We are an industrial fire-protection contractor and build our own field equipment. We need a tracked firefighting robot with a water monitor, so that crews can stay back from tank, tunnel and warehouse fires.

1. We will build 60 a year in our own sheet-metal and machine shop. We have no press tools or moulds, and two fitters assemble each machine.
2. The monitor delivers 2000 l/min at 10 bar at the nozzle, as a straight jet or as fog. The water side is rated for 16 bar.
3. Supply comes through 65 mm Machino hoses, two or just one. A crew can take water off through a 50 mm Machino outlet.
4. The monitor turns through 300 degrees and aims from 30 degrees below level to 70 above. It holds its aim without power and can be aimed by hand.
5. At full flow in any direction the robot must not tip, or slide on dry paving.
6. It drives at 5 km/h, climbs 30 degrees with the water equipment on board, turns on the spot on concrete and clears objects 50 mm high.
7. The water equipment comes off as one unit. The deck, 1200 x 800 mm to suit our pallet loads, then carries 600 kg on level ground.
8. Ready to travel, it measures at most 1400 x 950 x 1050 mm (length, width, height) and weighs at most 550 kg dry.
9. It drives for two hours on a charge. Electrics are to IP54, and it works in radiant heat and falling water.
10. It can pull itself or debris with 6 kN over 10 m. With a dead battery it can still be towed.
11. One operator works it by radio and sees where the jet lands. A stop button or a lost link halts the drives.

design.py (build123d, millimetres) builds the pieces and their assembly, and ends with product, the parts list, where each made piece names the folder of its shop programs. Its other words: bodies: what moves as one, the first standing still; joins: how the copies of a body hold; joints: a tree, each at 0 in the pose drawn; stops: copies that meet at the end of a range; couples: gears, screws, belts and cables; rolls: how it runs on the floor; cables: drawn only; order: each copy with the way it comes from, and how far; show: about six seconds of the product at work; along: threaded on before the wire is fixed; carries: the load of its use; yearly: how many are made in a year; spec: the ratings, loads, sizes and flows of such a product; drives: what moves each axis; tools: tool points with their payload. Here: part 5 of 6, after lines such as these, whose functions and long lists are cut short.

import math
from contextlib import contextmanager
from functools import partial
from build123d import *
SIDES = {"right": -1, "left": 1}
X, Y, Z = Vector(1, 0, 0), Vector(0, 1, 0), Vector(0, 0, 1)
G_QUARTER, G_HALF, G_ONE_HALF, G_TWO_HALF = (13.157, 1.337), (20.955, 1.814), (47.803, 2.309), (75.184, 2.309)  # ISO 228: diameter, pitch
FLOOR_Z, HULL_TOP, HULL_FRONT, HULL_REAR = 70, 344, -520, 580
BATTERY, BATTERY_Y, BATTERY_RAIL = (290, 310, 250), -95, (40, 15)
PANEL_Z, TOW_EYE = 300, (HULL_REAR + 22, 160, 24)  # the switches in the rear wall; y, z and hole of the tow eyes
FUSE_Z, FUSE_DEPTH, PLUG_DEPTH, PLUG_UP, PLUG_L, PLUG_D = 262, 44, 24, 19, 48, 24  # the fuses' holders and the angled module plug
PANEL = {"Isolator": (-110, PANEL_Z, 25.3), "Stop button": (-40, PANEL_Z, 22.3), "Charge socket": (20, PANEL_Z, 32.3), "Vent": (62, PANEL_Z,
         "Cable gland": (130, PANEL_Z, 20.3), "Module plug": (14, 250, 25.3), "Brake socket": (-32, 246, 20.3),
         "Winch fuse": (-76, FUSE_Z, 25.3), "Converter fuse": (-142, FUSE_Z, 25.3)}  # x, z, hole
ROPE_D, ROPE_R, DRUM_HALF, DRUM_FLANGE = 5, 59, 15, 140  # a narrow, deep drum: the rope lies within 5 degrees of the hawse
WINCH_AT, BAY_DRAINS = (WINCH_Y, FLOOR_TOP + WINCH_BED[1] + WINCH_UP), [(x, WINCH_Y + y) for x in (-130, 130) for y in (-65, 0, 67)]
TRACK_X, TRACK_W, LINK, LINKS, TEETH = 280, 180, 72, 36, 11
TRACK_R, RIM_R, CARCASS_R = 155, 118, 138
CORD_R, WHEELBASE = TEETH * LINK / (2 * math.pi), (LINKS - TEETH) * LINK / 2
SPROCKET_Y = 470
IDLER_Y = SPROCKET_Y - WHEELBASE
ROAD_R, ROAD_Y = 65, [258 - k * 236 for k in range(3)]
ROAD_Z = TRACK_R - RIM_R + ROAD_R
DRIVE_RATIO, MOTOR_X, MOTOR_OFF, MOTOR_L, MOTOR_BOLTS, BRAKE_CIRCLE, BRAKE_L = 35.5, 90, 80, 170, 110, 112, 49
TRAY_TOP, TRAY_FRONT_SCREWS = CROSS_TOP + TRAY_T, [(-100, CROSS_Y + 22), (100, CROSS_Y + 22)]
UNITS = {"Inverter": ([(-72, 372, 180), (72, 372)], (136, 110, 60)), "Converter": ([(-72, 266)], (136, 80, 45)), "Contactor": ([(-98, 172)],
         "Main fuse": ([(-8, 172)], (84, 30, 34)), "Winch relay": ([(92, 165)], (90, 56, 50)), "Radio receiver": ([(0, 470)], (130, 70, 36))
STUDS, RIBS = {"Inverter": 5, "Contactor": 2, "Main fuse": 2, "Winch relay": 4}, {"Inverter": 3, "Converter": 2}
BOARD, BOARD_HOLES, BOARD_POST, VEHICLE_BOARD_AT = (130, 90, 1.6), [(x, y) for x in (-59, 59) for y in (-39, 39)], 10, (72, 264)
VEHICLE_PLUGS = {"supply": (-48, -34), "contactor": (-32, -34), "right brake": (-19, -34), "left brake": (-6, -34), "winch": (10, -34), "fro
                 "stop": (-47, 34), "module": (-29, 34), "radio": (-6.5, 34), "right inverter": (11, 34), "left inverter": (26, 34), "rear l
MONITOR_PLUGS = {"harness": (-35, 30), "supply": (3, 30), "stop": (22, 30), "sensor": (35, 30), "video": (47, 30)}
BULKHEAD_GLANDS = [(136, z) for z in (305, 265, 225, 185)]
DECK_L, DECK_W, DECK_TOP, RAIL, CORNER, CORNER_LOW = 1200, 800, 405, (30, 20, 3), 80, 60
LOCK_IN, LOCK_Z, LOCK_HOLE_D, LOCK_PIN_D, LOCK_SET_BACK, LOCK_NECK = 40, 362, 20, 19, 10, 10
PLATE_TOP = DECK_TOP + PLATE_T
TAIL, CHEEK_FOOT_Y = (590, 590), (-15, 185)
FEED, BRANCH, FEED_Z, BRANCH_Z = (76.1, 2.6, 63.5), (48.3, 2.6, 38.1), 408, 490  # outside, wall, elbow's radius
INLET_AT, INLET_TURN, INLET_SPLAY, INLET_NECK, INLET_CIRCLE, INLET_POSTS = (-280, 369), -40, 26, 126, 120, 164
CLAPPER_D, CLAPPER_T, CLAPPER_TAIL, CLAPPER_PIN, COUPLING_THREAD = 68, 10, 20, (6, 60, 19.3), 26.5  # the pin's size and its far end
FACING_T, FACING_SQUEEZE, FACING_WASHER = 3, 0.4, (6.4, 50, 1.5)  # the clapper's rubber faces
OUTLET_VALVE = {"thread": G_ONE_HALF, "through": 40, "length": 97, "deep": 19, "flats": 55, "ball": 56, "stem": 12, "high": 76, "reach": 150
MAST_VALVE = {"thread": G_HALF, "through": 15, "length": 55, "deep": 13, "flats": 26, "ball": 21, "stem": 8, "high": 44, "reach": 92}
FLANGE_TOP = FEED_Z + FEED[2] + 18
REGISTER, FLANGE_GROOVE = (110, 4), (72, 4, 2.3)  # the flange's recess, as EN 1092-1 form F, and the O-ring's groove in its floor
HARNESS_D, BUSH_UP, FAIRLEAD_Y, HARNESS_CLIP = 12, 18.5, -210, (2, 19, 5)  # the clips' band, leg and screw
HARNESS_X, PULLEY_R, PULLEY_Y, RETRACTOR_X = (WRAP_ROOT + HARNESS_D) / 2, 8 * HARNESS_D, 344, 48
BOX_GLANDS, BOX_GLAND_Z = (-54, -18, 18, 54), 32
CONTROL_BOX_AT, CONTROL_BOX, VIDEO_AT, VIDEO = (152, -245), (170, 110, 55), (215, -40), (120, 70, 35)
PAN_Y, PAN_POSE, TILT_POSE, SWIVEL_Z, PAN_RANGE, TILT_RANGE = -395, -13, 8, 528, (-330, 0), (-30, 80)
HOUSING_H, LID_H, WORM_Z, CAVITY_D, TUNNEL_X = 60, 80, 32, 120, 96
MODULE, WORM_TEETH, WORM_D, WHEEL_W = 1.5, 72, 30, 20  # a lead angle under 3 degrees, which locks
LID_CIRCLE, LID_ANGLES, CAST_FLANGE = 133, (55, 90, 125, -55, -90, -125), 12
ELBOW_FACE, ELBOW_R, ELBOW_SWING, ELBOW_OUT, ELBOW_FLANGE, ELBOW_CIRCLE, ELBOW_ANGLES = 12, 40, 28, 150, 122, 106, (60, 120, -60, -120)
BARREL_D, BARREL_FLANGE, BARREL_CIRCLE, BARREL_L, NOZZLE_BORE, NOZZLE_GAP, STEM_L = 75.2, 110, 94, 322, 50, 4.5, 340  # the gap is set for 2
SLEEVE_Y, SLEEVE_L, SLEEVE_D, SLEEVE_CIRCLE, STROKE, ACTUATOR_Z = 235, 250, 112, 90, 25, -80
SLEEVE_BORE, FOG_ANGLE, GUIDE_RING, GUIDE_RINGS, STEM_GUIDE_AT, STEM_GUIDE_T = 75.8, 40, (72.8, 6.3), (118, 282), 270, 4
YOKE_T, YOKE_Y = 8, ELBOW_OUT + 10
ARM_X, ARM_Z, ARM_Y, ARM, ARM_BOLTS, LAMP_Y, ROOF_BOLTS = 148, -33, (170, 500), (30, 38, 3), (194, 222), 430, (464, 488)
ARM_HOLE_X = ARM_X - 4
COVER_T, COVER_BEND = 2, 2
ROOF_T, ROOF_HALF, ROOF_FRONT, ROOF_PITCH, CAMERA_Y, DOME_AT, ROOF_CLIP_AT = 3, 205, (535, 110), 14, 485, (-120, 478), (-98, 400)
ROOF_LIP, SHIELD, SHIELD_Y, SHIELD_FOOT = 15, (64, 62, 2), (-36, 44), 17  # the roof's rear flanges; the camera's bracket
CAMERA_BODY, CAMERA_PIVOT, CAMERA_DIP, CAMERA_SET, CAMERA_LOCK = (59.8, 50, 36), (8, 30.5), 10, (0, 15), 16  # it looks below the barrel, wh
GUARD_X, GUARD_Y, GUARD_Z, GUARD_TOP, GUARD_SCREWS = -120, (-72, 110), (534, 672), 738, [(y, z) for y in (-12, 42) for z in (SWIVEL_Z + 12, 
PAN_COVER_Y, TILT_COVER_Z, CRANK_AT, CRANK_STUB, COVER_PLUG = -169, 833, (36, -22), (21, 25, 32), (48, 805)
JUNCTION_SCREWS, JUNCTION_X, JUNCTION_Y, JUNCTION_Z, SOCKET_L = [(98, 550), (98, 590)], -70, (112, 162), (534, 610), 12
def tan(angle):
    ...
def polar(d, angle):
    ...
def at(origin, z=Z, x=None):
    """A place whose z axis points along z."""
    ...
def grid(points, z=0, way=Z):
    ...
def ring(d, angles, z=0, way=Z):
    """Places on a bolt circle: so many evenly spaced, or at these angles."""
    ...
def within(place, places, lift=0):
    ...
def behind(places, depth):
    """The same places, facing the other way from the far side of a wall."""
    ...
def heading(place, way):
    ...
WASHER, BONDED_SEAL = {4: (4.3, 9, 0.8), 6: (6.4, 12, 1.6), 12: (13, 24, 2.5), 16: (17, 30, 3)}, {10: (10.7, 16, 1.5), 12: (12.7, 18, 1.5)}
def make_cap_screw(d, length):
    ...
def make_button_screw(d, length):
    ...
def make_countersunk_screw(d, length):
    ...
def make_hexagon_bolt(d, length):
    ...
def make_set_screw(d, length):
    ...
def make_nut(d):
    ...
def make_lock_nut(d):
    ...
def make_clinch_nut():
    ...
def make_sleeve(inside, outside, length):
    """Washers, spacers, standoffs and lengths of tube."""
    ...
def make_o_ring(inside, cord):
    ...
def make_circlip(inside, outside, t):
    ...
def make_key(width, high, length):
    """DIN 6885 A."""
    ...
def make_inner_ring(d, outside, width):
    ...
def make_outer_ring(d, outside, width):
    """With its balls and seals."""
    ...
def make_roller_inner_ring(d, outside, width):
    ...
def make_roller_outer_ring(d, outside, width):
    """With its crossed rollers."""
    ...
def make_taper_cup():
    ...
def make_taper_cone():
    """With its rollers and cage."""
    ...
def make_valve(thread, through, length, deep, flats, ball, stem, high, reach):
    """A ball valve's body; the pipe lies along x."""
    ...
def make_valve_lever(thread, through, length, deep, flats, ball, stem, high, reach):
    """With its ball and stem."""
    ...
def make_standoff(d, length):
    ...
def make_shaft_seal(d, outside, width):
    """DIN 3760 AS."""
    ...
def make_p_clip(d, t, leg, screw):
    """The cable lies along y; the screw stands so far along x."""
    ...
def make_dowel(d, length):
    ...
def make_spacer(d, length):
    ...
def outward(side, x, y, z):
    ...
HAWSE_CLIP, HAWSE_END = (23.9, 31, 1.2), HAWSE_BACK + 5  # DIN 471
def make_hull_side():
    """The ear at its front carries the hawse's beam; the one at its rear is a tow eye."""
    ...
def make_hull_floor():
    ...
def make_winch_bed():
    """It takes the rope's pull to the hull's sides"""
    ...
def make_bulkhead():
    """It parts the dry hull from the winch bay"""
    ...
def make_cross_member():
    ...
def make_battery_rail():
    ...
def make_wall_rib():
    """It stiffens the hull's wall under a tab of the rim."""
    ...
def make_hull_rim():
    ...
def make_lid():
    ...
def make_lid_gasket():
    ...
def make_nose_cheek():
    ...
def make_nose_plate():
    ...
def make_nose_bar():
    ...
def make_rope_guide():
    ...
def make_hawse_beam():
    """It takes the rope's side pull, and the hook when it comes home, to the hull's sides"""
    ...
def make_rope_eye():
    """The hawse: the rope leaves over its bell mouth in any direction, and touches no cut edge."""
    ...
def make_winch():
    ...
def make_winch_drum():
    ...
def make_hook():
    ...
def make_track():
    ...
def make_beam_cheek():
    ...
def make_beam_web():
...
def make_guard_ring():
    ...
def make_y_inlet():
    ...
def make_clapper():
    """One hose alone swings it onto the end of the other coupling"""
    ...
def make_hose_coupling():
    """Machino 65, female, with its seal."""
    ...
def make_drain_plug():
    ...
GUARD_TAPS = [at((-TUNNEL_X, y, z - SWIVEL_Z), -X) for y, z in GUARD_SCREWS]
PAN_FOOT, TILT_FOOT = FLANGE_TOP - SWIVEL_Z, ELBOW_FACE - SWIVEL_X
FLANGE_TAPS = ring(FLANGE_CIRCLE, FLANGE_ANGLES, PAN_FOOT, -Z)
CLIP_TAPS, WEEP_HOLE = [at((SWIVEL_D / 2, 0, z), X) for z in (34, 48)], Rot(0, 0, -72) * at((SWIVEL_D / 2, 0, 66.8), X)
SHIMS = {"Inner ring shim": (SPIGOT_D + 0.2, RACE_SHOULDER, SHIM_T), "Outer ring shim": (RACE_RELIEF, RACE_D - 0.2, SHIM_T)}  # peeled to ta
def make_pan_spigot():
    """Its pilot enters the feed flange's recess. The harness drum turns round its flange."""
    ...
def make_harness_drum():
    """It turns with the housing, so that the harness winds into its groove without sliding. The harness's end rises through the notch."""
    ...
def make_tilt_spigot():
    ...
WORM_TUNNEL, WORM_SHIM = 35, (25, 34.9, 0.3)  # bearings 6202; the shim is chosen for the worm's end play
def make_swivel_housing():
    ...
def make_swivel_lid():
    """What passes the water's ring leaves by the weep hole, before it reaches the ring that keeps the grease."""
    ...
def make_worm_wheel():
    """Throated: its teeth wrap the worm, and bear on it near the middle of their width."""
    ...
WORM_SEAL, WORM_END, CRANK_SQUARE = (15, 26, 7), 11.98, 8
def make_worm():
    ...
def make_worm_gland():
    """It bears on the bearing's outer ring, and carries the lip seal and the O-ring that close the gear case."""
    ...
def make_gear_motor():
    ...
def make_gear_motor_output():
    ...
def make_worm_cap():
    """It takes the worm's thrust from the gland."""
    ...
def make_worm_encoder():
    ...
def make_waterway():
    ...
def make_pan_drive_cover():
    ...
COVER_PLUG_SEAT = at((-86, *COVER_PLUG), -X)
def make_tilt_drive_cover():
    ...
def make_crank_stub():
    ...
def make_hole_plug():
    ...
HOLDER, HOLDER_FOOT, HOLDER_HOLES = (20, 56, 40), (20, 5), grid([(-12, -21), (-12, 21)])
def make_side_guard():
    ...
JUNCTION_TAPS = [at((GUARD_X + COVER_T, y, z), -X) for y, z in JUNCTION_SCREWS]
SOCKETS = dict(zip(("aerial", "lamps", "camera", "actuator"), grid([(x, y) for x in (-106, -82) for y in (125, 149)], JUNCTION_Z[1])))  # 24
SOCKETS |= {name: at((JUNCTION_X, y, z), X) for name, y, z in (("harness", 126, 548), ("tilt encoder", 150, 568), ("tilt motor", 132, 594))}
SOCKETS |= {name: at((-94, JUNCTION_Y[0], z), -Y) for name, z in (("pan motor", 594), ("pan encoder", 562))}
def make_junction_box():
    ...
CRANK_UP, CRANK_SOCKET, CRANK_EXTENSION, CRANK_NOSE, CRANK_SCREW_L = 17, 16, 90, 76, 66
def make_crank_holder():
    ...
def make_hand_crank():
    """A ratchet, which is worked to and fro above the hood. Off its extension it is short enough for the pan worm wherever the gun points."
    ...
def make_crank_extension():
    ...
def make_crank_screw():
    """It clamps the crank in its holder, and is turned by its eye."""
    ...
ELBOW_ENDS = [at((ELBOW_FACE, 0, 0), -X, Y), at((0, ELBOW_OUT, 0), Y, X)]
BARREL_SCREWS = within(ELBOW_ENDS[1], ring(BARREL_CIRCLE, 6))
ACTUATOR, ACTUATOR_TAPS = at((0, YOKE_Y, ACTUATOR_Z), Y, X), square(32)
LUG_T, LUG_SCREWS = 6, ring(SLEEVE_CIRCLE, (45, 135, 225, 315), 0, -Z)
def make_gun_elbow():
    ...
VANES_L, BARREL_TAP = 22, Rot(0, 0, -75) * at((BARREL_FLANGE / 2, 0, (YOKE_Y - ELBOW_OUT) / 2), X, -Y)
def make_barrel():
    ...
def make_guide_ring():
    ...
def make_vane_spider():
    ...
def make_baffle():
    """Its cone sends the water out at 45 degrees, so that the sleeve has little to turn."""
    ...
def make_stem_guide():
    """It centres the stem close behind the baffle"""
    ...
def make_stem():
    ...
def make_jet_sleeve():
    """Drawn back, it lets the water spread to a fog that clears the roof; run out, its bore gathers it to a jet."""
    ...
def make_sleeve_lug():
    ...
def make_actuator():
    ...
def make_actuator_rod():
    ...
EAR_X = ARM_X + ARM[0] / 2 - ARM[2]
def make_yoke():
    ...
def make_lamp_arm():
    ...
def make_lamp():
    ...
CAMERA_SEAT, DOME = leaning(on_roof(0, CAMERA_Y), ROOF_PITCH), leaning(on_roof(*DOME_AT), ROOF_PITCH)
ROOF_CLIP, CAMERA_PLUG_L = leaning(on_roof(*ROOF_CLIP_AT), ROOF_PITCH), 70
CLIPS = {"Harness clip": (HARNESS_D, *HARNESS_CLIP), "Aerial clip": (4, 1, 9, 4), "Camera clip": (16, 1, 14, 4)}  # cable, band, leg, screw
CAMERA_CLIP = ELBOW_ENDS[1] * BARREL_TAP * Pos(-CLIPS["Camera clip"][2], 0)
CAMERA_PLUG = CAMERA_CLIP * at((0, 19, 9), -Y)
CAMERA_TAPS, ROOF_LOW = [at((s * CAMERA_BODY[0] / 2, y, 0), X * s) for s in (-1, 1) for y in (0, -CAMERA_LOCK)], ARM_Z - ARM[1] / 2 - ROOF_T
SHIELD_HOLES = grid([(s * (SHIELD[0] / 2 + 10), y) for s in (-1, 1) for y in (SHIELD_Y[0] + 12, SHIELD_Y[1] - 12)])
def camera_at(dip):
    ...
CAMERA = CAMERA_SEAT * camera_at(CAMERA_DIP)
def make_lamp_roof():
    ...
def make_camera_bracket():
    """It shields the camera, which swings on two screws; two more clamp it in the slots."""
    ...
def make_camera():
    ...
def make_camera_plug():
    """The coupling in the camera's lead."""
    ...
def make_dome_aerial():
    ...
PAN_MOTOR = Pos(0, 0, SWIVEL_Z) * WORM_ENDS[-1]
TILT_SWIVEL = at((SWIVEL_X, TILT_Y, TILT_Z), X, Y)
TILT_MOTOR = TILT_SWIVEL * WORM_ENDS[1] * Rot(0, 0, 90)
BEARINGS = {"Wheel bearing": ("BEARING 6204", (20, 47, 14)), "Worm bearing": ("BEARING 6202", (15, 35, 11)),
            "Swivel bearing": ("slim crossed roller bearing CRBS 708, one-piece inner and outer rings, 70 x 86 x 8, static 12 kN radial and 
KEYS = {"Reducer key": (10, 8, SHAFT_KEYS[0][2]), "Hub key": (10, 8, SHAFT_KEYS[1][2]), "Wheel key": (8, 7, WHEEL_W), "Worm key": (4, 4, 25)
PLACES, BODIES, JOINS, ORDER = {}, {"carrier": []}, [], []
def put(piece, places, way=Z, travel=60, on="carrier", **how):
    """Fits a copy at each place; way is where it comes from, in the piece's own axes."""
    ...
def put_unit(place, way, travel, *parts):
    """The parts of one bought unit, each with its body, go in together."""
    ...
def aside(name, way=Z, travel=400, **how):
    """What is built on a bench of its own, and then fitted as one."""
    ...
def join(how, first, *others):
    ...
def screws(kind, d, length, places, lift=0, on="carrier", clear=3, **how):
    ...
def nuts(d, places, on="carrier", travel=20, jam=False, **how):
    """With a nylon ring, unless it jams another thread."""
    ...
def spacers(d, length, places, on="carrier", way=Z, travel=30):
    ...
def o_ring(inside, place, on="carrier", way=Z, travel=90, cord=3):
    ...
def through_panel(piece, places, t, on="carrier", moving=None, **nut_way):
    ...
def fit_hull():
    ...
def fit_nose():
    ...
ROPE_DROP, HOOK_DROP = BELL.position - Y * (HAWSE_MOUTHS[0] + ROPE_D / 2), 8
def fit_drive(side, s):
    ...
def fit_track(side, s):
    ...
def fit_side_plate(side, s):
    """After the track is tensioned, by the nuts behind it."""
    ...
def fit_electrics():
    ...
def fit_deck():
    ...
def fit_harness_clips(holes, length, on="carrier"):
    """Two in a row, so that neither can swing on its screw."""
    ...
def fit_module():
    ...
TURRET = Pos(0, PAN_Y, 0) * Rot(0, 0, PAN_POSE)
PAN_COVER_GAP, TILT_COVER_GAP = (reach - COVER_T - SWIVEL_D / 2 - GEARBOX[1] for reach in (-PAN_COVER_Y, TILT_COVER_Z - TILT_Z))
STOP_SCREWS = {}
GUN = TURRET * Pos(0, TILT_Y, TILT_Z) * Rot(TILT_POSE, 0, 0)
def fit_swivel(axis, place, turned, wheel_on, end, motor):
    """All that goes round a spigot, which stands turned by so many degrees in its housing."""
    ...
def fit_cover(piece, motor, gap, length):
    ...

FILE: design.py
def fit_gun():
    on_gun, barrel = partial(put, on="gun"), GUN * ELBOW_ENDS[1]
    on_gun("Gun elbow", GUN)
    with aside("nozzle", heading(GUN, Y), 60):
        tube_, = on_gun("Barrel", barrel)
        for z in GUIDE_RINGS:
            join("snap", tube_, *on_gun("Guide ring", barrel * Pos(0, 0, z + 0.1), travel=BARREL_L - z + 5))
        with aside("stem", heading(GUN, -Y), STEM_L + 10):
            on_gun("Vane spider", barrel)
            on_gun("Stem", barrel * Pos(0, 0, STEM_L + 2), travel=40)
            nuts(10, [barrel * Pos(0, 0, VANES_L)], "gun", STEM_L, jam=True)
            on_gun("Stem guide", barrel * Pos(0, 0, STEM_GUIDE_AT), travel=80)
            nuts(10, [barrel * Pos(0, 0, STEM_GUIDE_AT + STEM_GUIDE_T)], "gun", 80, jam=True)
        on_gun("Baffle", baffle := barrel * Pos(0, 0, BARREL_L + NOZZLE_GAP))
        nuts(10, [baffle * Pos(0, 0, 6)], "gun", jam=True)
        o_ring(60, barrel * Pos(0, 0, 1.2), "gun", -Z)
        o_ring(71, barrel * Pos(0, 0, BARREL_L - 22), "gun")
    with aside("yoke", heading(GUN, -Z), 130):
        on_gun("Yoke", GUN)
        put_unit(GUN * ACTUATOR, -Z, 120, ("Actuator", "gun"), ("Actuator rod", "sleeve"))
        screws("Cap screw", 4, 16, within(GUN * ACTUATOR, ACTUATOR_TAPS), YOKE_T, "gun")
    screws("Cap screw", 6, 30, within(GUN, BARREL_SCREWS[:4]), YOKE_Y + YOKE_T - ELBOW_OUT, "gun")
    screws("Cap screw", 6, 20, within(GUN, BARREL_SCREWS[4:]), YOKE_Y - ELBOW_OUT, "gun")
    sleeve = barrel * Pos(0, 0, SLEEVE_Y - ELBOW_OUT)
    with aside("jet sleeve", heading(GUN, Y), SLEEVE_L + 40):
        put("Jet sleeve", sleeve, on="sleeve")
        put("Sleeve lug", sleeve, -Z, on="sleeve")
        screws("Cap screw", 5, 16, within(sleeve, LUG_SCREWS), LUG_T, "sleeve")
    nuts(8, [sleeve * Pos(0, -ACTUATOR_Z)], "sleeve")
    for s in (-1, 1):
        on_gun("Lamp arm", GUN * Pos(s * ARM_X, 0, ARM_Z) * Rot(0, 90 - 90 * s, 0), X, 120)
        screws("Button screw", 6, 10, [GUN * at((s * (EAR_X + ARM[2]), y, ARM_Z), X * s) for y in ARM_BOLTS], on="gun")
    with aside("lamp roof", heading(GUN, Y), 220):
        on_gun("Lamp roof", GUN)
        with aside("camera", heading(seat := GUN * CAMERA_SEAT, Z), 60):
            on_gun("Camera bracket", seat)
            on_gun("Camera", GUN * CAMERA, heading(camera_at(CAMERA_DIP).inverse(), -Z), 70)
            screws("Button screw", 4, 8, within(GUN * CAMERA, CAMERA_TAPS), (SHIELD[0] - CAMERA_BODY[0]) / 2, "gun")
        screws("Button screw", 4, 12, holes := within(seat, SHIELD_HOLES), SHIELD[2], "gun")
        nuts(4, behind(holes, ROOF_T), "gun")
        through_panel("Dome aerial", [GUN * DOME], ROOF_T, "gun")
        on_gun("Aerial clip", GUN * ROOF_CLIP)
        screws("Button screw", 4, 10, hole := [GUN * ROOF_CLIP * Pos(CLIPS["Aerial clip"][2], 0)], CLIPS["Aerial clip"][1], "gun")
        nuts(4, behind(hole, ROOF_T), "gun")
    with aside("camera plug", heading(GUN * CAMERA_CLIP, Z), 40):
        join("clamp", *on_gun("Camera plug", GUN * CAMERA_PLUG), *on_gun("Camera clip", GUN * CAMERA_CLIP, Y))
    screws("Button screw", 4, 8, [barrel * BARREL_TAP], CLIPS["Camera clip"][1], "gun")
    for s in (-1, 1):
        screws("Button screw", 5, 16, holes := within(GUN, grid([(s * ARM_HOLE_X, y) for y in ROOF_BOLTS], ROOF_LOW, -Z)), on="gun")
        nuts(5, behind(holes, ROOF_T + ARM[2]), "gun", path=[tuple(heading(GUN, Z) * 12), tuple(heading(GUN, X) * -30 * s)])
        on_gun("Lamp", lamp := GUN * Pos(s * ARM_HOLE_X, LAMP_Y, ARM_Z + ARM[1] / 2), Y, 180)
        screws("Hexagon bolt", 8, 12, behind([lamp], ARM[2]), on="gun", path=[tuple(heading(GUN, Z) * -13), tuple(heading(GUN, X) * -40 * s)])


def fit_monitor():
    base, pan, tilt = Pos(0, PAN_Y, SWIVEL_Z), TURRET * Pos(0, 0, SWIVEL_Z), TURRET * TILT_SWIVEL
    put("Pan spigot", base)
    fit_swivel("pan", pan, -PAN_POSE, "carrier", -1, TURRET * PAN_MOTOR)
    fit_harness_clips(within(pan, CLIP_TAPS), 30, "turret")
    put("Waterway", pan * Pos(0, 0, LID_H), on="turret")
    screws("Cap screw", 6, 45, within(pan, ring(LID_CIRCLE, LID_ANGLES, LID_H + CAST_FLANGE)), on="turret")
    with aside("tilt swivel", path=[tuple(heading(TURRET, Y * 6 - X)), (0, 0, 250)]):
        put("Tilt spigot", tilt * Rot(0, 0, TILT_POSE), on="gun")
        fit_swivel("tilt", tilt, TILT_POSE, "gun", 1, TURRET * TILT_MOTOR)
    screws("Cap screw", 6, 45, within(tilt, ring(LID_CIRCLE, LID_ANGLES, LID_H + CAST_FLANGE)), on="turret")
    o_ring(60, tilt * Pos(0, 0, TILT_FOOT + 1.2), "gun", -Z)
    with aside("gun", path=[tuple(heading(TURRET, -X) * 10), (0, 0, 300)]):
        fit_gun()
    screws("Cap screw", 6, 20, within(GUN * ELBOW_ENDS[0], ring(ELBOW_CIRCLE, ELBOW_ANGLES, CAST_FLANGE)), on="gun")
    gap = -GUARD_X - COVER_T - TUNNEL_X
    spacers(5, gap, within(pan, GUARD_TAPS), "turret")
    with aside("side guard", heading(TURRET, -X), 120):
        put("Side guard", TURRET, on="turret")
        put("Junction box", TURRET, X, on="turret")
        screws("Button screw", 4, 8, within(TURRET, JUNCTION_TAPS), COVER_T, "turret")
        put("Crank holder", holder := TURRET * Pos(*CRANK_AT, GUARD_TOP), on="turret")
        screws("Button screw", 5, 14, holes := within(holder, HOLDER_HOLES), HOLDER_FOOT[1], "turret")
        nuts(5, behind(holes, COVER_T), "turret")
    screws("Button screw", 5, 30, within(pan, GUARD_TAPS), gap + COVER_T, "turret")
    fit_cover("Pan drive cover", TURRET * PAN_MOTOR, PAN_COVER_GAP, 10)
    fit_cover("Tilt drive cover", TURRET * TILT_MOTOR, TILT_COVER_GAP, 12)
    join("snap", "Tilt drive cover-1", *put("Hole plug", TURRET * COVER_PLUG_SEAT, travel=12, on="turret"))
    put_unit(holder * Pos(0, 0, CRANK_UP - 0.25), X, 60, ("Crank extension", "turret"), ("Hand crank", "turret"))
    put("Crank screw", holder * Pos(HOLDER[0] / 2, 0, CRANK_UP + CRANK_SOCKET / 2 - 0.25), Z, 20, "turret")


def fit_robot():
    fit_hull()
    fit_nose()
    for side, s in SIDES.items():
        fit_track(side, s)
    for side, s in SIDES.items():
        fit_drive(side, s)
        put("Track", Pos(s * TRACK_X, SPROCKET_Y - WHEELBASE / 2, TRACK_R), X * s, 260)  # with the idler drawn back
        fit_side_plate(side, s)
    fit_electrics()
    fit_deck()
    with aside("module", Z, 120):
        fit_module()
        o_ring(70, Pos(0, PAN_Y, FLANGE_TOP - REGISTER[1] - FLANGE_GROOVE[2] / 2 + 0.05))
        with aside("monitor", Z, 120):
            fit_monitor()
        screws("Cap screw", 16, 40, within(Pos(0, PAN_Y, SWIVEL_Z), FLANGE_TAPS), 18)  # from below, through the plate's window
    for n, (x, y) in enumerate(LOCK_PINS, 1):
        put_unit(outward(x / abs(x), DECK_W / 2 - LOCK_SET_BACK, y, LOCK_Z), Z, 40, ("Index plunger", "carrier"), ("Plunger knob", f"lock {n}"))


def placed(piece, shape):
    return [shape.moved(place) for place in PLACES[piece]]


fit_robot()

if __name__ == "__main__":
    assembly = Compound(children=[
        *placed("Hull floor", make_hull_floor()),  # Hull floor
        *placed("Hull side", make_hull_side()),  # Hull side
        *placed("Battery rail", make_battery_rail()),  # Battery rail
        *placed("Cross member", make_cross_member()),  # Cross member
        *placed("Clinch nut", make_clinch_nut()),  # Clinch nut
        *placed("Winch bed", make_winch_bed()),  # Winch bed
        *placed("Bulkhead", make_bulkhead()),  # Bulkhead
        *placed("Hawse beam", make_hawse_beam()),  # Hawse beam
        *placed("Wall rib", make_wall_rib()),  # Wall rib
        *placed("Hull rim", make_hull_rim()),  # Hull rim
        *placed("Cable gland", make_cable_gland()),  # Cable gland
        *placed("Panel nut M20", make_panel_nut(20)),  # Panel nut M20
        *placed("Winch", make_winch()),  # Winch
        *placed("Winch drum", make_winch_drum()),  # Winch drum
        *placed("Hexagon bolt M10x45", make_hexagon_bolt(10, 45)),  # Hexagon bolt M10x45
        *placed("Nose cheek", make_nose_cheek()),  # Nose cheek
        *placed("Button screw M8x20", make_button_screw(8, 20)),  # Button screw M8x20
        *placed("Lock nut M8", make_lock_nut(8)),  # Lock nut M8
        *placed("Nose plate", make_nose_plate()),  # Nose plate
        *placed("Rope guide", make_rope_guide()),  # Rope guide
        *placed("Button screw M6x16", make_button_screw(6, 16)),  # Button screw M6x16
        *placed("Lock nut M6", make_lock_nut(6)),  # Lock nut M6
        *placed("Button screw M6x12", make_button_screw(6, 12)),  # Button screw M6x12
        *placed("Rope eye", make_rope_eye()),  # Rope eye
        *placed("Hawse circlip", make_circlip(*HAWSE_CLIP)),  # Hawse circlip
        *placed("Nose bar", make_nose_bar()),  # Nose bar
        *placed("Hook", make_hook()),  # Hook
        *placed("Beam cheek", make_beam_cheek()),  # Beam cheek
        *placed("Tension lug", make_tension_lug()),  # Tension lug
        *placed("Beam web", make_beam_web()),  # Beam web
        *placed("Beam boss", make_beam_boss()),  # Beam boss
        *placed("Side plate spacer", make_side_plate_spacer()),  # Side plate spacer
        *placed("Belt rail", make_belt_rail()),  # Belt rail
        *placed("Washer M6", make_sleeve(*WASHER[6])),  # Washer M6

        *placed("Cap screw M6x25", make_cap_screw(6, 25)),  # Cap screw M6x25
        *placed("Tension bar", make_tension_bar()),  # Tension bar
        *placed("Nut M12", make_nut(12)),  # Nut M12
        *placed("Hexagon bolt M12x120", make_hexagon_bolt(12, 120)),  # Hexagon bolt M12x120
        *placed("Road wheel", make_road_wheel()),  # Road wheel
        *placed("Wheel axle", make_wheel_axle()),  # Wheel axle
        *placed("Wheel bearing inner ring", make_inner_ring(*BEARINGS["Wheel bearing"][1])),  # Wheel bearing inner ring
        *placed("Wheel bearing outer ring", make_outer_ring(*BEARINGS["Wheel bearing"][1])),  # Wheel bearing outer ring
        *placed("Bore circlip", make_circlip(42, 49.5, 1.75)),  # Bore circlip
        *placed("Hexagon bolt M12x30", make_hexagon_bolt(12, 30)),  # Hexagon bolt M12x30
        *placed("Idler hub", make_idler_hub()),  # Idler hub
        *placed("Idler disc", make_idler_disc()),  # Idler disc
        *placed("Button screw M8x30", make_button_screw(8, 30)),  # Button screw M8x30
        *placed("Idler spacer", make_idler_spacer()),  # Idler spacer
        *placed("Tension collar", make_tension_collar()),  # Tension collar
        *placed("Tension arm", make_tension_arm()),  # Tension arm
        *placed("Hexagon bolt M12x35", make_hexagon_bolt(12, 35)),  # Hexagon bolt M12x35
        *placed("Bonded seal M12", make_sleeve(*BONDED_SEAL[12])),  # Bonded seal M12
        *placed("Reducer", make_reducer()),  # Reducer
        *placed("Reducer output", make_reducer_output()),  # Reducer output
        *placed("Reducer input", make_reducer_input()),  # Reducer input
        *placed("Drive motor", make_drive_motor()),  # Drive motor
        *placed("Drive rotor", make_drive_rotor()),  # Drive rotor
        *placed("Set screw M6x8", make_set_screw(6, 8)),  # Set screw M6x8
        *placed("Cap screw M8x25", make_cap_screw(8, 25)),  # Cap screw M8x25
        *placed("Brake", make_brake()),  # Brake
        *placed("Brake disc", make_brake_disc()),  # Brake disc
        *placed("Cap screw M6x60", make_cap_screw(6, 60)),  # Cap screw M6x60
        *placed("Motor encoder", make_motor_encoder()),  # Motor encoder
        *placed("Cap screw M4x12", make_cap_screw(4, 12)),  # Cap screw M4x12
        *placed("Bearing housing", make_bearing_housing()),  # Bearing housing
        *placed("Taper cup", make_taper_cup()),  # Taper cup
        *placed("Taper cone", make_taper_cone()),  # Taper cone
        *placed("Drive shaft", make_drive_shaft()),  # Drive shaft
        *placed("Cone spacer", make_cone_spacer()),  # Cone spacer
        *placed("Shaft seal", make_shaft_seal(50, 68, 8)),  # Shaft seal
        *placed("Seal ring 128x3", make_o_ring(128, 3)),  # Seal ring 128x3
        *placed("Reducer key", make_key(*KEYS["Reducer key"])),  # Reducer key
        *placed("Hub key", make_key(*KEYS["Hub key"])),  # Hub key
        *placed("Bonded seal M10", make_sleeve(*BONDED_SEAL[10])),  # Bonded seal M10
        *placed("Cap screw M10x35", make_cap_screw(10, 35)),  # Cap screw M10x35
        *placed("Sprocket hub", make_sprocket_hub()),  # Sprocket hub
        *placed("Hub cap", make_hub_cap()),  # Hub cap
        *placed("Countersunk screw M12x35", make_countersunk_screw(12, 35)),  # Countersunk screw M12x35
        *placed("Sprocket drum", make_sprocket_drum()),  # Sprocket drum
        *placed("Toothed ring", make_toothed_ring()),  # Toothed ring
        *placed("Support ring", make_support_ring()),  # Support ring
        *placed("Sprocket disc", make_sprocket_disc()),  # Sprocket disc
        *placed("Washer M12", make_sleeve(*WASHER[12])),  # Washer M12
        *placed("Track", make_track()),  # Track
        *placed("Right side plate", make_right_side_plate()),  # Right side plate
        *placed("Ballast plate", make_ballast_plate()),  # Ballast plate
        *placed("Hexagon bolt M12x45", make_hexagon_bolt(12, 45)),  # Hexagon bolt M12x45
        *placed("Left side plate", make_left_side_plate()),  # Left side plate
        *placed("Isolator", make_isolator()),  # Isolator
        *placed("Panel nut M25", make_panel_nut(25)),  # Panel nut M25
        *placed("Stop button", make_stop_button()),  # Stop button
        *placed("Stop button head", make_stop_button_head()),  # Stop button head
        *placed("Panel nut M22", make_panel_nut(22)),  # Panel nut M22
        *placed("Charge socket", make_charge_socket()),  # Charge socket
        *placed("Panel nut M32", make_panel_nut(32)),  # Panel nut M32
        *placed("Vent", make_vent()),  # Vent
        *placed("Panel nut M12", make_panel_nut(12)),  # Panel nut M12
        *placed("Aerial", make_aerial()),  # Aerial
        *placed("Panel nut M10", make_panel_nut(10)),  # Panel nut M10
        *placed("Module plug", make_module_plug()),  # Module plug
        *placed("Brake socket", make_brake_socket()),  # Brake socket
        *placed("Winch fuse", make_fuse_holder()),  # Winch fuse
        *placed("Converter fuse", make_fuse_holder()),  # Converter fuse
        *placed("Battery", make_battery()),  # Battery
        *placed("Cap screw M8x20", make_cap_screw(8, 20)),  # Cap screw M8x20
        *placed("Spacer M6x15", make_spacer(6, 15)),  # Spacer M6x15
        *placed("Electrics tray", make_electrics_tray()),  # Electrics tray
        *placed("Inverter", make_unit("Inverter")),  # Inverter
        *placed("Cap screw M5x10", make_cap_screw(5, 10)),  # Cap screw M5x10
        *placed("Converter", make_unit("Converter")),  # Converter
        *placed("Contactor", make_unit("Contactor")),  # Contactor
        *placed("Main fuse", make_unit("Main fuse")),  # Main fuse
        *placed("Winch relay", make_unit("Winch relay")),  # Winch relay
        *placed("Radio receiver", make_unit("Radio receiver")),  # Radio receiver
        *placed("Spacer M3x10", make_spacer(3, 10)),  # Spacer M3x10
        *placed("Vehicle board", make_vehicle_board()),  # Vehicle board
        *placed("Cap screw M3x16", make_cap_screw(3, 16)),  # Cap screw M3x16
        *placed("Cap screw M6x30", make_cap_screw(6, 30)),  # Cap screw M6x30
        *placed("Cap screw M6x16", make_cap_screw(6, 16)),  # Cap screw M6x16
        *placed("Lid gasket", make_lid_gasket()),  # Lid gasket
        *placed("Spacer M6x3.5", make_spacer(6, 3.5)),  # Spacer M6x3.5
        *placed("Lid", make_lid()),  # Lid
        *placed("Spacer M10x15", make_spacer(10, 15)),  # Spacer M10x15
        *placed("Side rail", make_side_rail()),  # Side rail
        *placed("Bearer", make_bearer()),  # Bearer
        *placed("Corner block", make_corner_block()),  # Corner block
        *placed("Mirrored corner block", make_mirrored_corner_block()),  # Mirrored corner block
        *placed("End rail", make_end_rail()),  # End rail
        *placed("Cap screw M10x40", make_cap_screw(10, 40)),  # Cap screw M10x40
        *placed("Lock nut M10", make_lock_nut(10)),  # Lock nut M10
        *placed("Corner lamp", make_corner_lamp()),  # Corner lamp
        *placed("Module plate", make_module_plate()),  # Module plate
        *placed("Locating pin", make_locating_pin()),  # Locating pin
        *placed("Countersunk screw M8x20", make_countersunk_screw(8, 20)),  # Countersunk screw M8x20
        *placed("Cap screw M8x8", make_cap_screw(8, 8)),  # Cap screw M8x8
        *placed("Main pipe", make_main_pipe()),  # Main pipe
        *placed("Feed elbow", make_weld_elbow(*FEED)),  # Feed elbow
        *placed("Inlet pipe", make_inlet_pipe()),  # Inlet pipe
        *placed("Feed flange", make_feed_flange()),  # Feed flange
        *placed("Inlet foot", make_inlet_foot()),  # Inlet foot
        *placed("Pedestal", make_pedestal()),  # Pedestal
        *placed("Branch stub", make_branch_stub()),  # Branch stub
        *placed("Branch elbow", make_weld_elbow(*BRANCH)),  # Branch elbow
        *placed("Branch pipe", make_branch_pipe()),  # Branch pipe
        *placed("Outlet nipple", make_weld_nipple(BRANCH[0], 4, OUTLET_L, G_ONE_HALF, 22)),  # Outlet nipple
        *placed("Mast nipple", make_weld_nipple(21.3, 2.6, MAST_L, G_HALF, 16)),  # Mast nipple
        *placed("Outlet stay", make_outlet_stay()),  # Outlet stay
        *placed("Weld socket", make_weld_socket()),  # Weld socket
        *placed("Pressure sensor", make_pressure_sensor()),  # Pressure sensor
        *placed("Drain valve", make_drain_valve()),  # Drain valve
        *placed("Seal ring 75x3", make_o_ring(75, 3)),  # Seal ring 75x3
        *placed("Y inlet", make_y_inlet()),  # Y inlet
        *placed("Clapper", make_clapper()),  # Clapper
        *placed("Clapper seal", make_sleeve(6, CLAPPER_D, FACING_T)),  # Clapper seal
        *placed("Clapper washer", make_sleeve(*FACING_WASHER)),  # Clapper washer
        *placed("Button screw M6x30", make_button_screw(6, 30)),  # Button screw M6x30
        *placed("Clapper pin", make_dowel(*CLAPPER_PIN[:2])),  # Clapper pin
        *placed("Seal ring 80x3", make_o_ring(80, 3)),  # Seal ring 80x3
        *placed("Hose coupling", make_hose_coupling()),  # Hose coupling
        *placed("Drain plug", make_drain_plug()),  # Drain plug
        *placed("Spacer M6x35", make_spacer(6, 35)),  # Spacer M6x35
        *placed("Guard ring", make_guard_ring()),  # Guard ring
        *placed("Hexagon bolt M10x30", make_hexagon_bolt(10, 30)),  # Hexagon bolt M10x30
        *placed("Cap screw M6x12", make_cap_screw(6, 12)),  # Cap screw M6x12
        *placed("Countersunk screw M6x50", make_countersunk_screw(6, 50)),  # Countersunk screw M6x50
        *placed("Control box", make_control_box()),  # Control box
        *placed("Monitor board", make_monitor_board()),  # Monitor board
        *placed("Cap screw M3x8", make_cap_screw(3, 8)),  # Cap screw M3x8
        *placed("Control box lid", make_control_box_lid()),  # Control box lid
        *placed("Video sender", make_video_sender()),  # Video sender
        *placed("Retractor stand", make_retractor_stand()),  # Retractor stand
        *placed("Button screw M5x35", make_button_screw(5, 35)),  # Button screw M5x35
        *placed("Retractor", make_retractor()),  # Retractor
        *placed("Harness pulley", make_harness_pulley()),  # Harness pulley
        *placed("Right hood top", make_right_hood_top()),  # Right hood top
        *placed("Right hood side", make_right_hood_side()),  # Right hood side
        *placed("Right hood tower", make_right_hood_tower()),  # Right hood tower
        *placed("Right hood well", make_right_hood_well()),  # Right hood well
        *placed("Handle strap", make_handle_strap()),  # Handle strap
        *placed("Handle", make_handle()),  # Handle
        *placed("Seam strap", make_seam_strap()),  # Seam strap
        *placed("Button screw M5x8", make_button_screw(5, 8)),  # Button screw M5x8
        *placed("Door", make_door()),  # Door
        *placed("Hinge", make_hinge()),  # Hinge
        *placed("Hinge leaf", make_hinge_leaf()),  # Hinge leaf
        *placed("Button screw M4x6", make_button_screw(4, 6)),  # Button screw M4x6
        *placed("Latch", make_latch()),  # Latch
        *placed("Latch knob", make_latch_knob()),  # Latch knob
        *placed("Panel nut M16", make_panel_nut(16)),  # Panel nut M16
        *placed("Button screw M4x14", make_button_screw(4, 14)),  # Button screw M4x14
        *placed("Lock nut M4", make_lock_nut(4)),  # Lock nut M4
        *placed("Latch tongue", make_latch_tongue()),  # Latch tongue
        *placed("Washer M4", make_sleeve(*WASHER[4])),  # Washer M4
        *placed("Button screw M4x8", make_button_screw(4, 8)),  # Button screw M4x8
        *placed("Left hood top", make_left_hood_top()),  # Left hood top
        *placed("Left hood side", make_left_hood_side()),  # Left hood side
        *placed("Left hood tower", make_left_hood_tower()),  # Left hood tower
        *placed("Left hood well", make_left_hood_well()),  # Left hood well
        *placed("Harness bush", make_harness_bush()),  # Harness bush
        *placed("Harness guide", make_harness_guide()),  # Harness guide
        *placed("Lead guard", make_lead_guard()),  # Lead guard
        *placed("Button screw M6x10", make_button_screw(6, 10)),  # Button screw M6x10
        *placed("Outlet valve", make_valve(**OUTLET_VALVE)),  # Outlet valve
        *placed("Outlet valve lever", make_valve_lever(**OUTLET_VALVE)),  # Outlet valve lever
        *placed("Outlet coupling", make_outlet_coupling()),  # Outlet coupling
        *placed("Mast valve", make_valve(**MAST_VALVE)),  # Mast valve
        *placed("Mast valve lever", make_valve_lever(**MAST_VALVE)),  # Mast valve lever
        *placed("Spray nozzle", make_spray_nozzle()),  # Spray nozzle
        *placed("Spray deflector", make_spray_deflector()),  # Spray deflector
        *placed("Button screw M5x10", make_button_screw(5, 10)),  # Button screw M5x10
        *placed("Seal ring 60x3", make_o_ring(60, 3)),  # Seal ring 60x3
        *placed("Pan spigot", make_pan_spigot()),  # Pan spigot
        *placed("Cap screw M8x10", make_cap_screw(8, 10)),  # Cap screw M8x10
        *placed("Seal ring 71x3", make_o_ring(71, 3)),  # Seal ring 71x3
        *placed("Swivel housing", make_swivel_housing()),  # Swivel housing
        *placed("Harness drum", make_harness_drum()),  # Harness drum
        *placed("Countersunk screw M4x10", make_countersunk_screw(4, 10)),  # Countersunk screw M4x10
        *placed("Swivel bearing inner ring", make_roller_inner_ring(*BEARINGS["Swivel bearing"][1])),  # Swivel bearing inner ring
        *placed("Swivel bearing outer ring", make_roller_outer_ring(*BEARINGS["Swivel bearing"][1])),  # Swivel bearing outer ring
        *placed("Wheel key", make_key(*KEYS["Wheel key"])),  # Wheel key
        *placed("Worm wheel", make_worm_wheel()),  # Worm wheel
        *placed("Inner ring shim", make_sleeve(*SHIMS["Inner ring shim"])),  # Inner ring shim
        *placed("Outer ring shim", make_sleeve(*SHIMS["Outer ring shim"])),  # Outer ring shim
        *placed("Spigot circlip", make_circlip(67, 77, 2.5)),  # Spigot circlip
        *placed("Seal ring 65x3", make_o_ring(65, 3)),  # Seal ring 65x3
        *placed("Worm", make_worm()),  # Worm
        *placed("Worm bearing inner ring", make_inner_ring(*BEARINGS["Worm bearing"][1])),  # Worm bearing inner ring
        *placed("Worm bearing outer ring", make_outer_ring(*BEARINGS["Worm bearing"][1])),  # Worm bearing outer ring
        *placed("Worm gland", make_worm_gland()),  # Worm gland
        *placed("Worm seal", make_shaft_seal(*WORM_SEAL)),  # Worm seal
        *placed("Seal ring 31x2", make_o_ring(31, 2)),  # Seal ring 31x2
        *placed("Worm key", make_key(*KEYS["Worm key"])),  # Worm key
        *placed("Gear motor", make_gear_motor()),  # Gear motor
        *placed("Gear motor output", make_gear_motor_output()),  # Gear motor output
        *placed("Cap screw M5x50", make_cap_screw(5, 50)),  # Cap screw M5x50
        *placed("Worm shim", make_sleeve(*WORM_SHIM)),  # Worm shim
        *placed("Worm cap", make_worm_cap()),  # Worm cap
        *placed("Cap screw M5x12", make_cap_screw(5, 12)),  # Cap screw M5x12
        *placed("Worm encoder", make_worm_encoder()),  # Worm encoder
        *placed("Cap screw M3x6", make_cap_screw(3, 6)),  # Cap screw M3x6
        *placed("Swivel lid", make_swivel_lid()),  # Swivel lid
        *placed("Seal ring 115x3", make_o_ring(115, 3)),  # Seal ring 115x3
        *placed("Seal ring 70x3", make_o_ring(70, 3)),  # Seal ring 70x3
        *placed("Harness clip", make_p_clip(*CLIPS["Harness clip"])),  # Harness clip
        *placed("Button screw M5x30", make_button_screw(5, 30)),  # Button screw M5x30
        *placed("Waterway", make_waterway()),  # Waterway
        *placed("Cap screw M6x45", make_cap_screw(6, 45)),  # Cap screw M6x45
        *placed("Tilt spigot", make_tilt_spigot()),  # Tilt spigot
        *placed("Gun elbow", make_gun_elbow()),  # Gun elbow
        *placed("Barrel", make_barrel()),  # Barrel
        *placed("Guide ring", make_guide_ring()),  # Guide ring
        *placed("Vane spider", make_vane_spider()),  # Vane spider
        *placed("Stem", make_stem()),  # Stem
        *placed("Nut M10", make_nut(10)),  # Nut M10
        *placed("Stem guide", make_stem_guide()),  # Stem guide
        *placed("Baffle", make_baffle()),  # Baffle
        *placed("Yoke", make_yoke()),  # Yoke
        *placed("Actuator", make_actuator()),  # Actuator
        *placed("Actuator rod", make_actuator_rod()),  # Actuator rod
        *placed("Cap screw M4x16", make_cap_screw(4, 16)),  # Cap screw M4x16
        *placed("Cap screw M6x20", make_cap_screw(6, 20)),  # Cap screw M6x20
        *placed("Jet sleeve", make_jet_sleeve()),  # Jet sleeve
        *placed("Sleeve lug", make_sleeve_lug()),  # Sleeve lug
        *placed("Cap screw M5x16", make_cap_screw(5, 16)),  # Cap screw M5x16
        *placed("Lamp arm", make_lamp_arm()),  # Lamp arm
        *placed("Lamp", make_lamp()),  # Lamp
        *placed("Hexagon bolt M8x12", make_hexagon_bolt(8, 12)),  # Hexagon bolt M8x12
        *placed("Lamp roof", make_lamp_roof()),  # Lamp roof
        *placed("Camera bracket", make_camera_bracket()),  # Camera bracket
        *placed("Camera", make_camera()),  # Camera
        *placed("Dome aerial", make_dome_aerial()),  # Dome aerial
        *placed("Aerial clip", make_p_clip(*CLIPS["Aerial clip"])),  # Aerial clip
        *placed("Button screw M4x10", make_button_screw(4, 10)),  # Button screw M4x10
        *placed("Camera plug", make_camera_plug()),  # Camera plug
        *placed("Camera clip", make_p_clip(*CLIPS["Camera clip"])),  # Camera clip
        *placed("Button screw M5x16", make_button_screw(5, 16)),  # Button screw M5x16
        *placed("Lock nut M5", make_lock_nut(5)),  # Lock nut M5
        *placed("Spacer M5x22", make_spacer(5, 22)),  # Spacer M5x22
        *placed("Side guard", make_side_guard()),  # Side guard
        *placed("Junction box", make_junction_box()),  # Junction box
        *placed("Crank holder", make_crank_holder()),  # Crank holder
        *placed("Button screw M5x14", make_button_screw(5, 14)),  # Button screw M5x14
        *placed("Standoff", make_standoff(4, PAN_COVER_GAP)),  # Standoff
        *placed("Pan drive cover", make_pan_drive_cover()),  # Pan drive cover
        *placed("Crank stub", make_crank_stub()),  # Crank stub
        *placed("Hole plug", make_hole_plug()),  # Hole plug
        *placed("Spacer M4x3", make_spacer(4, 3)),  # Spacer M4x3
        *placed("Tilt drive cover", make_tilt_drive_cover()),  # Tilt drive cover
        *placed("Button screw M4x12", make_button_screw(4, 12)),  # Button screw M4x12
        *placed("Hand crank", make_hand_crank()),  # Hand crank
        *placed("Crank extension", make_crank_extension()),  # Crank extension
        *placed("Crank screw", make_crank_screw()),  # Crank screw
        *placed("Cap screw M16x40", make_cap_screw(16, 40)),  # Cap screw M16x40
        *placed("Index plunger", make_index_plunger()),  # Index plunger
        *placed("Plunger knob", make_plunger_knob()),  # Plunger knob
    ])


def point(place, *xyz):
    return [round(v, 4) for v in (place * Pos(*xyz)).position]


def direction(place, way):
    return [round(v, 6) for v in heading(place, way)]


def hinge(name, on, place, moves=None, **more):
    return {"name": name, "type": "hinge", "on": on, "moves": moves or name, "at": point(place, 0, 0, 0), "axis": direction(place, Z), **more}


def slide(name, on, place, travel, moves=None, **more):
    return hinge(name, on, place, moves, range=travel, **more) | {"type": "slide"}


JOINTS, COUPLES, DRIVES = [], [], []
for n, (side, s) in enumerate(SIDES.items(), 1):
    track = side + " track"
    JOINTS += [hinge(track, "carrier", at((s * TRACK_X, SPROCKET_Y, TRACK_R), X), side + " sprocket"), hinge(side + " rotor", "carrier", PLACES["Drive rotor"][n - 1])]
    COUPLES.append({"follows": side + " rotor", "drive": track, "ratio": DRIVE_RATIO, "between": [f"Reducer input-{n}", f"Reducer output-{n}"], "unit": True})
    wheels = [(side + " idler", IDLER_Y, TRACK_R, f"Idler disc-{2 * n}")] + [(f"{side} road wheel {k + 1}", y, ROAD_Z, f"Road wheel-{3 * n + k - 2}") for k, y in enumerate(ROAD_Y)]
    for name, y, z, wheel in wheels:
        JOINTS.append(hinge(name, "carrier", at((s * TRACK_X, y, z), X)))
        COUPLES.append({"follows": name, "drive": track, "between": [wheel, f"Support ring-{n}"], "belt": f"Track-{n}"})
    DRIVES.append({"joint": track, "by": [f"Drive motor-{n}", f"Drive rotor-{n}"], "rated": 211, "peak": 462, "speed": 710, "brake": True})
JOINTS += [hinge("pan", "carrier", TURRET * Pos(0, 0, SWIVEL_Z + WORM_Z), "turret", range=[a - PAN_POSE for a in PAN_RANGE]),
           hinge("tilt", "turret", TURRET * TILT_SWIVEL * Pos(0, 0, WORM_Z), "gun", range=[a - TILT_POSE for a in TILT_RANGE], after={"pan": -180 - PAN_POSE}),
           slide("jet", "gun", GUN * at((0, SLEEVE_Y + 130, 0), Y), [0, STROKE], "sleeve"),
           hinge("winch", "carrier", PLACES["Winch drum"][0], "winch drum"),
           {"name": "rope", "type": "cord", "on": "carrier", "moves": "hook", "at": tuple(ROPE_DROP), "range": [0, 12000]},
           hinge("door", "carrier", CHEEK * HINGE_PLACES[0] * HINGE_PIN, range=[0, 100], after={"latch": 90}, holds_by="hand"),
           hinge("latch", "door", CHEEK * LATCH_PLACE, range=[0, 90], holds_by=["Latch-1", "Latch knob-1"]),
           slide("harness pulley", "carrier", RETRACTOR * at((0, 0, 11), Y), PULLEY_RANGE),
           hinge("clapper", "carrier", PLACES["Clapper"][0] * at((0, 0, 0), Y), range=[INLET_SPLAY - 90, 90 - INLET_SPLAY], holds_by="load")]
STOPS = [{"joint": "pan", "at": a - PAN_POSE, "between": ["Swivel housing-1", *STOP_SCREWS["pan"]]} for a in PAN_RANGE]
STOPS += [{"joint": "tilt", "at": a - TILT_POSE, "between": [screw, "Swivel housing-2"]} for a, screw in zip(TILT_RANGE, STOP_SCREWS["tilt"])]
STOPS += [{"joint": "clapper", "at": s * (90 - INLET_SPLAY), "between": [f"Clapper seal-{n}", f"Hose coupling-{n}"]} for n, s in ((1, 1), (2, -1))]
for n, axis in enumerate(("pan", "tilt"), 1):
    JOINTS.append(hinge(axis + " worm", "turret", PLACES["Worm"][n - 1]))
    COUPLES.append({"follows": axis + " worm", "drive": axis, "ratio": WORM_TEETH, "between": [f"Worm-{n}", f"Worm wheel-{n}"]})
    DRIVES.append({"joint": axis, "by": [f"Gear motor-{n}", f"Gear motor output-{n}"], "rated": 100, "peak": 140, "speed": 10, "brake": True})
for name in ("Outlet valve", "Mast valve"):
    JOINTS.append(hinge(name.lower(), "carrier", PLACES[name][0], range=[0, 90], holds_by=[name + "-1", name + " lever-1"]))
JOINTS += [slide(f"lock {n}", "carrier", place, [0, 8], holds_by=[f"Index plunger-{n}", f"Plunger knob-{n}"]) for n, place in enumerate(PLACES["Index plunger"], 1)]
JOINTS += [slide(name, "carrier", PLACES["Stop button"][n - 1], [-5, 0], holds_by=[f"Stop button-{n}", f"Stop button head-{n}"]) for n, name in enumerate(("stop button", "hood stop button"), 1)]
COUPLES.append({"follows": "harness pulley", "drive": "pan", "ratio": TAKE_UP, "cable": True})
COUPLES.append({"follows": "rope", "drive": "winch", "ratio": math.radians(ROPE_R), "drum": "Winch drum-1"})  # the drum stands full of rope
DRIVES += [{"joint": "jet", "by": ["Actuator-1", "Actuator rod-1"], "rated": 750, "peak": 1000, "speed": 5, "brake": True},
           {"joint": "winch", "by": ["Winch-1", "Winch drum-1"], "rated": 430, "peak": 650, "speed": 49, "brake": True}]


def runs(d, *points, on="carrier"):
    """Straight runs with bends of over three diameters. A body's name among the points stands for those after it."""
    stops = []
    for p in points:
        on, stops = (p, stops) if isinstance(p, str) else (on, stops + [(on, Vector(p))])
    ways = [(b - a).normalized() for (_, a), (_, b) in zip(stops, stops[1:])]
    through = [(*stops[0], ways[0])]
    for (body, p), way_in, way_out in zip(stops[1:], ways, ways[1:]):
        back = 3.3 * d * tan(way_in.get_angle(way_out) / 2)
        through += [(body, p - way_in * back, way_in), (body, p + way_out * back, way_out)] if back > 0.5 else [(body, p, way_in)]
    return [[body, [round(v, 2) for v in p], [round(v, 4) for v in way]] for body, p, way in through + [(*stops[-1], ways[-1])]]


def cable(d, colour, *points, on="carrier", before=(), after=()):
    return {"d": d, "finish": colour + " rubber", "through": [*before, *runs(d, *points, on=on), *after]}


def round_wheel(body, place, r, *angles):
    """A cable's way clockwise round a pulley or drum."""
    return [[body, point(place, *polar(2 * r, a), 0), direction(place, (*polar(2, a - 90), 0))] for a in angles]


def stud(unit, k=0, copy=0):
    """A cable lug on a unit's terminal, or the plug on its top."""
    return (unit_places(unit, TRAY_TOP + 2)[copy] * terminals(UNITS[unit][1], STUDS.get(unit, 1))[k]).position


def from_board(plug, z):
    x, y = (a + b for a, b in zip(VEHICLE_BOARD_AT, VEHICLE_PLUGS[plug]))
    return (x, y, TRAY_TOP + BOARD_POST + BOARD[2]), (x, y, z)


def to_panel(piece, depth, aside_by=0):
    x, z, _ = PANEL[piece]
    return (x + aside_by, HULL_REAR - depth - 32, z), (x + aside_by, HULL_REAR - depth, z)


def to_fuse(piece, aside_by, y):
    x, z, _ = PANEL[piece]
    return (x + aside_by, y, z), (x + aside_by, HULL_REAR - FUSE_DEPTH, z)


def to_module_plug(aside_by, up, back):
    """From the left, behind the electrics' tray."""
    x, z, _ = PANEL["Module plug"]
    end = HULL_REAR - PLUG_DEPTH
    return (x + 70, end - back, z + up), (x + aside_by, end - back, z), (x + aside_by, end, z)


def from_battery(x, z, run=36):
    y = BATTERY_Y + BATTERY[1] / 2 + 16
    return (x, y, z), (x, y + run, z)


def to_bay(k):
    x, z = BULKHEAD_GLANDS[k]
    return (WALL_WAY, 80, max(z, 256)), (WALL_WAY, -40, z), (WALL_WAY, -238, z), (x, -270, z), (x, -350, z)


def lamp_leads(e):
    """From under an end rail, close to each corner, to its two lamps."""
    y, z, x = e * (DECK_L / 2 - 5), DECK_TOP - RAIL[1] - 3.1, DECK_W / 2 + LAMP_HOLE.position.X
    return [((s * (x - 30), y, z), (s * (x - 6), e * DECK_L / 2, z)) for s in (1, -1)]


def seen(place, *points):
    return [point(place, *p) for p in points]


def through_box(gland, aside_by=0):
    x, y = CONTROL_BOX_AT[0] + BOX_GLANDS[gland] + aside_by, CONTROL_BOX_AT[1] + CONTROL_BOX[1] / 2
    return (x, y + 56, PLATE_TOP + BOX_GLAND_Z), (x, y - 14, PLATE_TOP + BOX_GLAND_Z)


def to_monitor_board(plug, gland, aside_by=0):
    return *through_box(gland, aside_by), Vector(*CONTROL_BOX_AT, PLATE_TOP + BOARD[2]) + BOX_POSTS[0].position.Z * Z + Vector(MONITOR_PLUGS[plug])

def from_socket(name, run):
    return seen(TURRET * SOCKETS[name], (0, 0, SOCKET_L), (0, 0, SOCKET_L + run))


WALL_WAY = 156  # cables run between the hull's wall and what stands in it
HARNESS_UP, LEAD_OUT, RISER = BUSH.position.Z, TAIL[0] + PLUG_UP, (HARNESS_X, -HARNESS_CLIP[1])
FRONT_LAMPS, REAR_LAMPS = lamp_leads(-1), lamp_leads(1)

# Rails
#   51.2 V, 200 A: battery > main fuse > isolator > contactor > both inverters (60 A, 140 A peak), and through the winch fuse (40 A) the winch relay.
#     The converter hangs before the contactor, behind its own fuse (20 A). Winch fuse and converter fuse are changed from outside, in the rear wall.
#   58 V, 30 A: charge socket > the battery's own fused port.
#   24 V, 20 A: converter > vehicle board (5 A) and module plug > monitor board (12 A), each behind its own fuse. 5 V, 1 A and 3.3 V: a regulator on each board.
#     Front and rear marker lamps (0.1 A a pair): a self-resetting fuse each, so that a shorted lead takes nothing else with it.
#   24 V, 2.5 A from outside: the brake socket's contacts part both brakes from the board and release them, so that a dead robot can be towed.
# Drivers and inputs
#   drive motors: their inverters, three orange leads each; encoders, with the Hall and winding sensors: their inverters, a grey lead each
#   brakes (1.25 A), contactor coil, winch relay coils, free-spool solenoid, marker lamps: switches of the vehicle board; winch motor: winch relay, two leads through the bulkhead
#   stop loops A and B: vehicle board > hull's button > vehicle board > module plug > monitor board > hood's button, and back the same way > the receiver's stop relays.
#     A cap bridges the module plug on the bare carrier. The loops lie in series with the feed of contactor, brakes and winch relay,
#     and on the second channel lead to the torque-off inputs of inverters and gear motors, and to the buffer before the monitor board's bridge
#   battery, inverters, receiver, monitor board, gear motors, worm encoders: one CAN bus, 120 ohm on each board
#   pan and tilt gear motors (4.5 A, 6 A peak): their own drives, fed by the monitor board; actuator: its bridge; work lamps: its lamp switch; all through the harness and the junction box
#   pressure sensor, the actuator's potentiometer: inputs of the monitor board
#   camera and dome aerial: two coaxial cores of the harness, which are coupled in the control box to the video sender's two leads
# Cable ties and the small plugs at the cables' ends are left out; on the two boards each plug is keyed to its own socket
CABLES = [
    cable(10, "red", *from_battery(-21, 300), (-21, 150, 292), stud("Main fuse", 0)),
    cable(10, "red", stud("Main fuse", 1), (0, 300, 288), (0, 440, 300), (-95, 462, 300), *to_panel("Isolator", 50, 6)),
    cable(10, "red", *to_panel("Isolator", 50, -6)[::-1], (-138, 440, 332), (-138, 230, 332), stud("Contactor", 0)),
    cable(10, "red", stud("Contactor", 1), (-30, 300, 326), stud("Inverter", 0)),
    cable(8, "red", stud("Inverter", 0), stud("Inverter", 0, 1)),
    cable(10, "black", *from_battery(-51, 313), stud("Inverter", 1)),
    cable(8, "black", stud("Inverter", 1), (-40, 412, 316), (40, 412, 316), stud("Inverter", 1, 1)),
    cable(8, "orange", *from_battery(2, 316), (22, 220, 334), (20, 440, 334), *to_panel("Charge socket", 40)),
    cable(8, "red", stud("Inverter", 0), (-30, 400, 340), (-58, 440, 334), *to_fuse("Winch fuse", 5, 505)),
    cable(6, "red", *to_fuse("Winch fuse", -5, 500)[::-1], (-81, 470, 344), (-60, 250, 344), (50, 180, 336), stud("Winch relay", 0)),
    cable(6, "black", *from_battery(-8, 296, 22), (70, 110, 306), stud("Winch relay", 1)),
    cable(6, "red", *to_panel("Isolator", 50, -6)[:0:-1], (-116, 496, PANEL_Z + 4), *to_fuse("Converter fuse", 5, 496)),
    cable(4, "red", *to_fuse("Converter fuse", -5, 470)[::-1], (-146, 436, 318), (-122, 400, 320), (-100, 300, 320), stud("Converter") - X * 12),
    cable(4, "black", *from_battery(-62, 300), (-50, 140, 304), (-50, 215, 306), stud("Converter") - X * 4),
    cable(6, "red", *from_board("supply", 306), (-40, 250, 306), stud("Converter") + X * 4),
    cable(7, "red", stud("Converter") + X * 12, (10, 290, 300), (10, 444, 296), (78, 456, 292), *to_module_plug(-4, 14, 32)),
    cable(7, "grey", *from_board("module", 340), (96, 440, 338), (94, 496, 290), *to_module_plug(4, 4, 24)),
    cable(4, "grey", *from_board("contactor", 296), (-30, 200, 296), (-50, 185, 296), (-70, 185, 296)),
    cable(4, "grey", *from_board("winch", 284), (81, 193, 284)),
    cable(6, "grey", *from_board("winch", 300), (WALL_WAY, 216, 300), (WALL_WAY, 170, 262), *to_bay(3), (136, -466, 140), (-129, -466, 140), *seen(Pos(-129, *WINCH_AT), (0, -60, 0), (0, -22, 0))),
    cable(5, "grey", *from_board("battery", 322), (130, 120, 322), *from_battery(-34, 320, 26)[::-1]),
    cable(5, "grey", *from_board("stop", 326), (8, 440, 326), *to_panel("Stop button", 48)),
    cable(5, "grey", *from_board("radio", 322), (8, 430, 314), stud("Radio receiver") - X * 6),
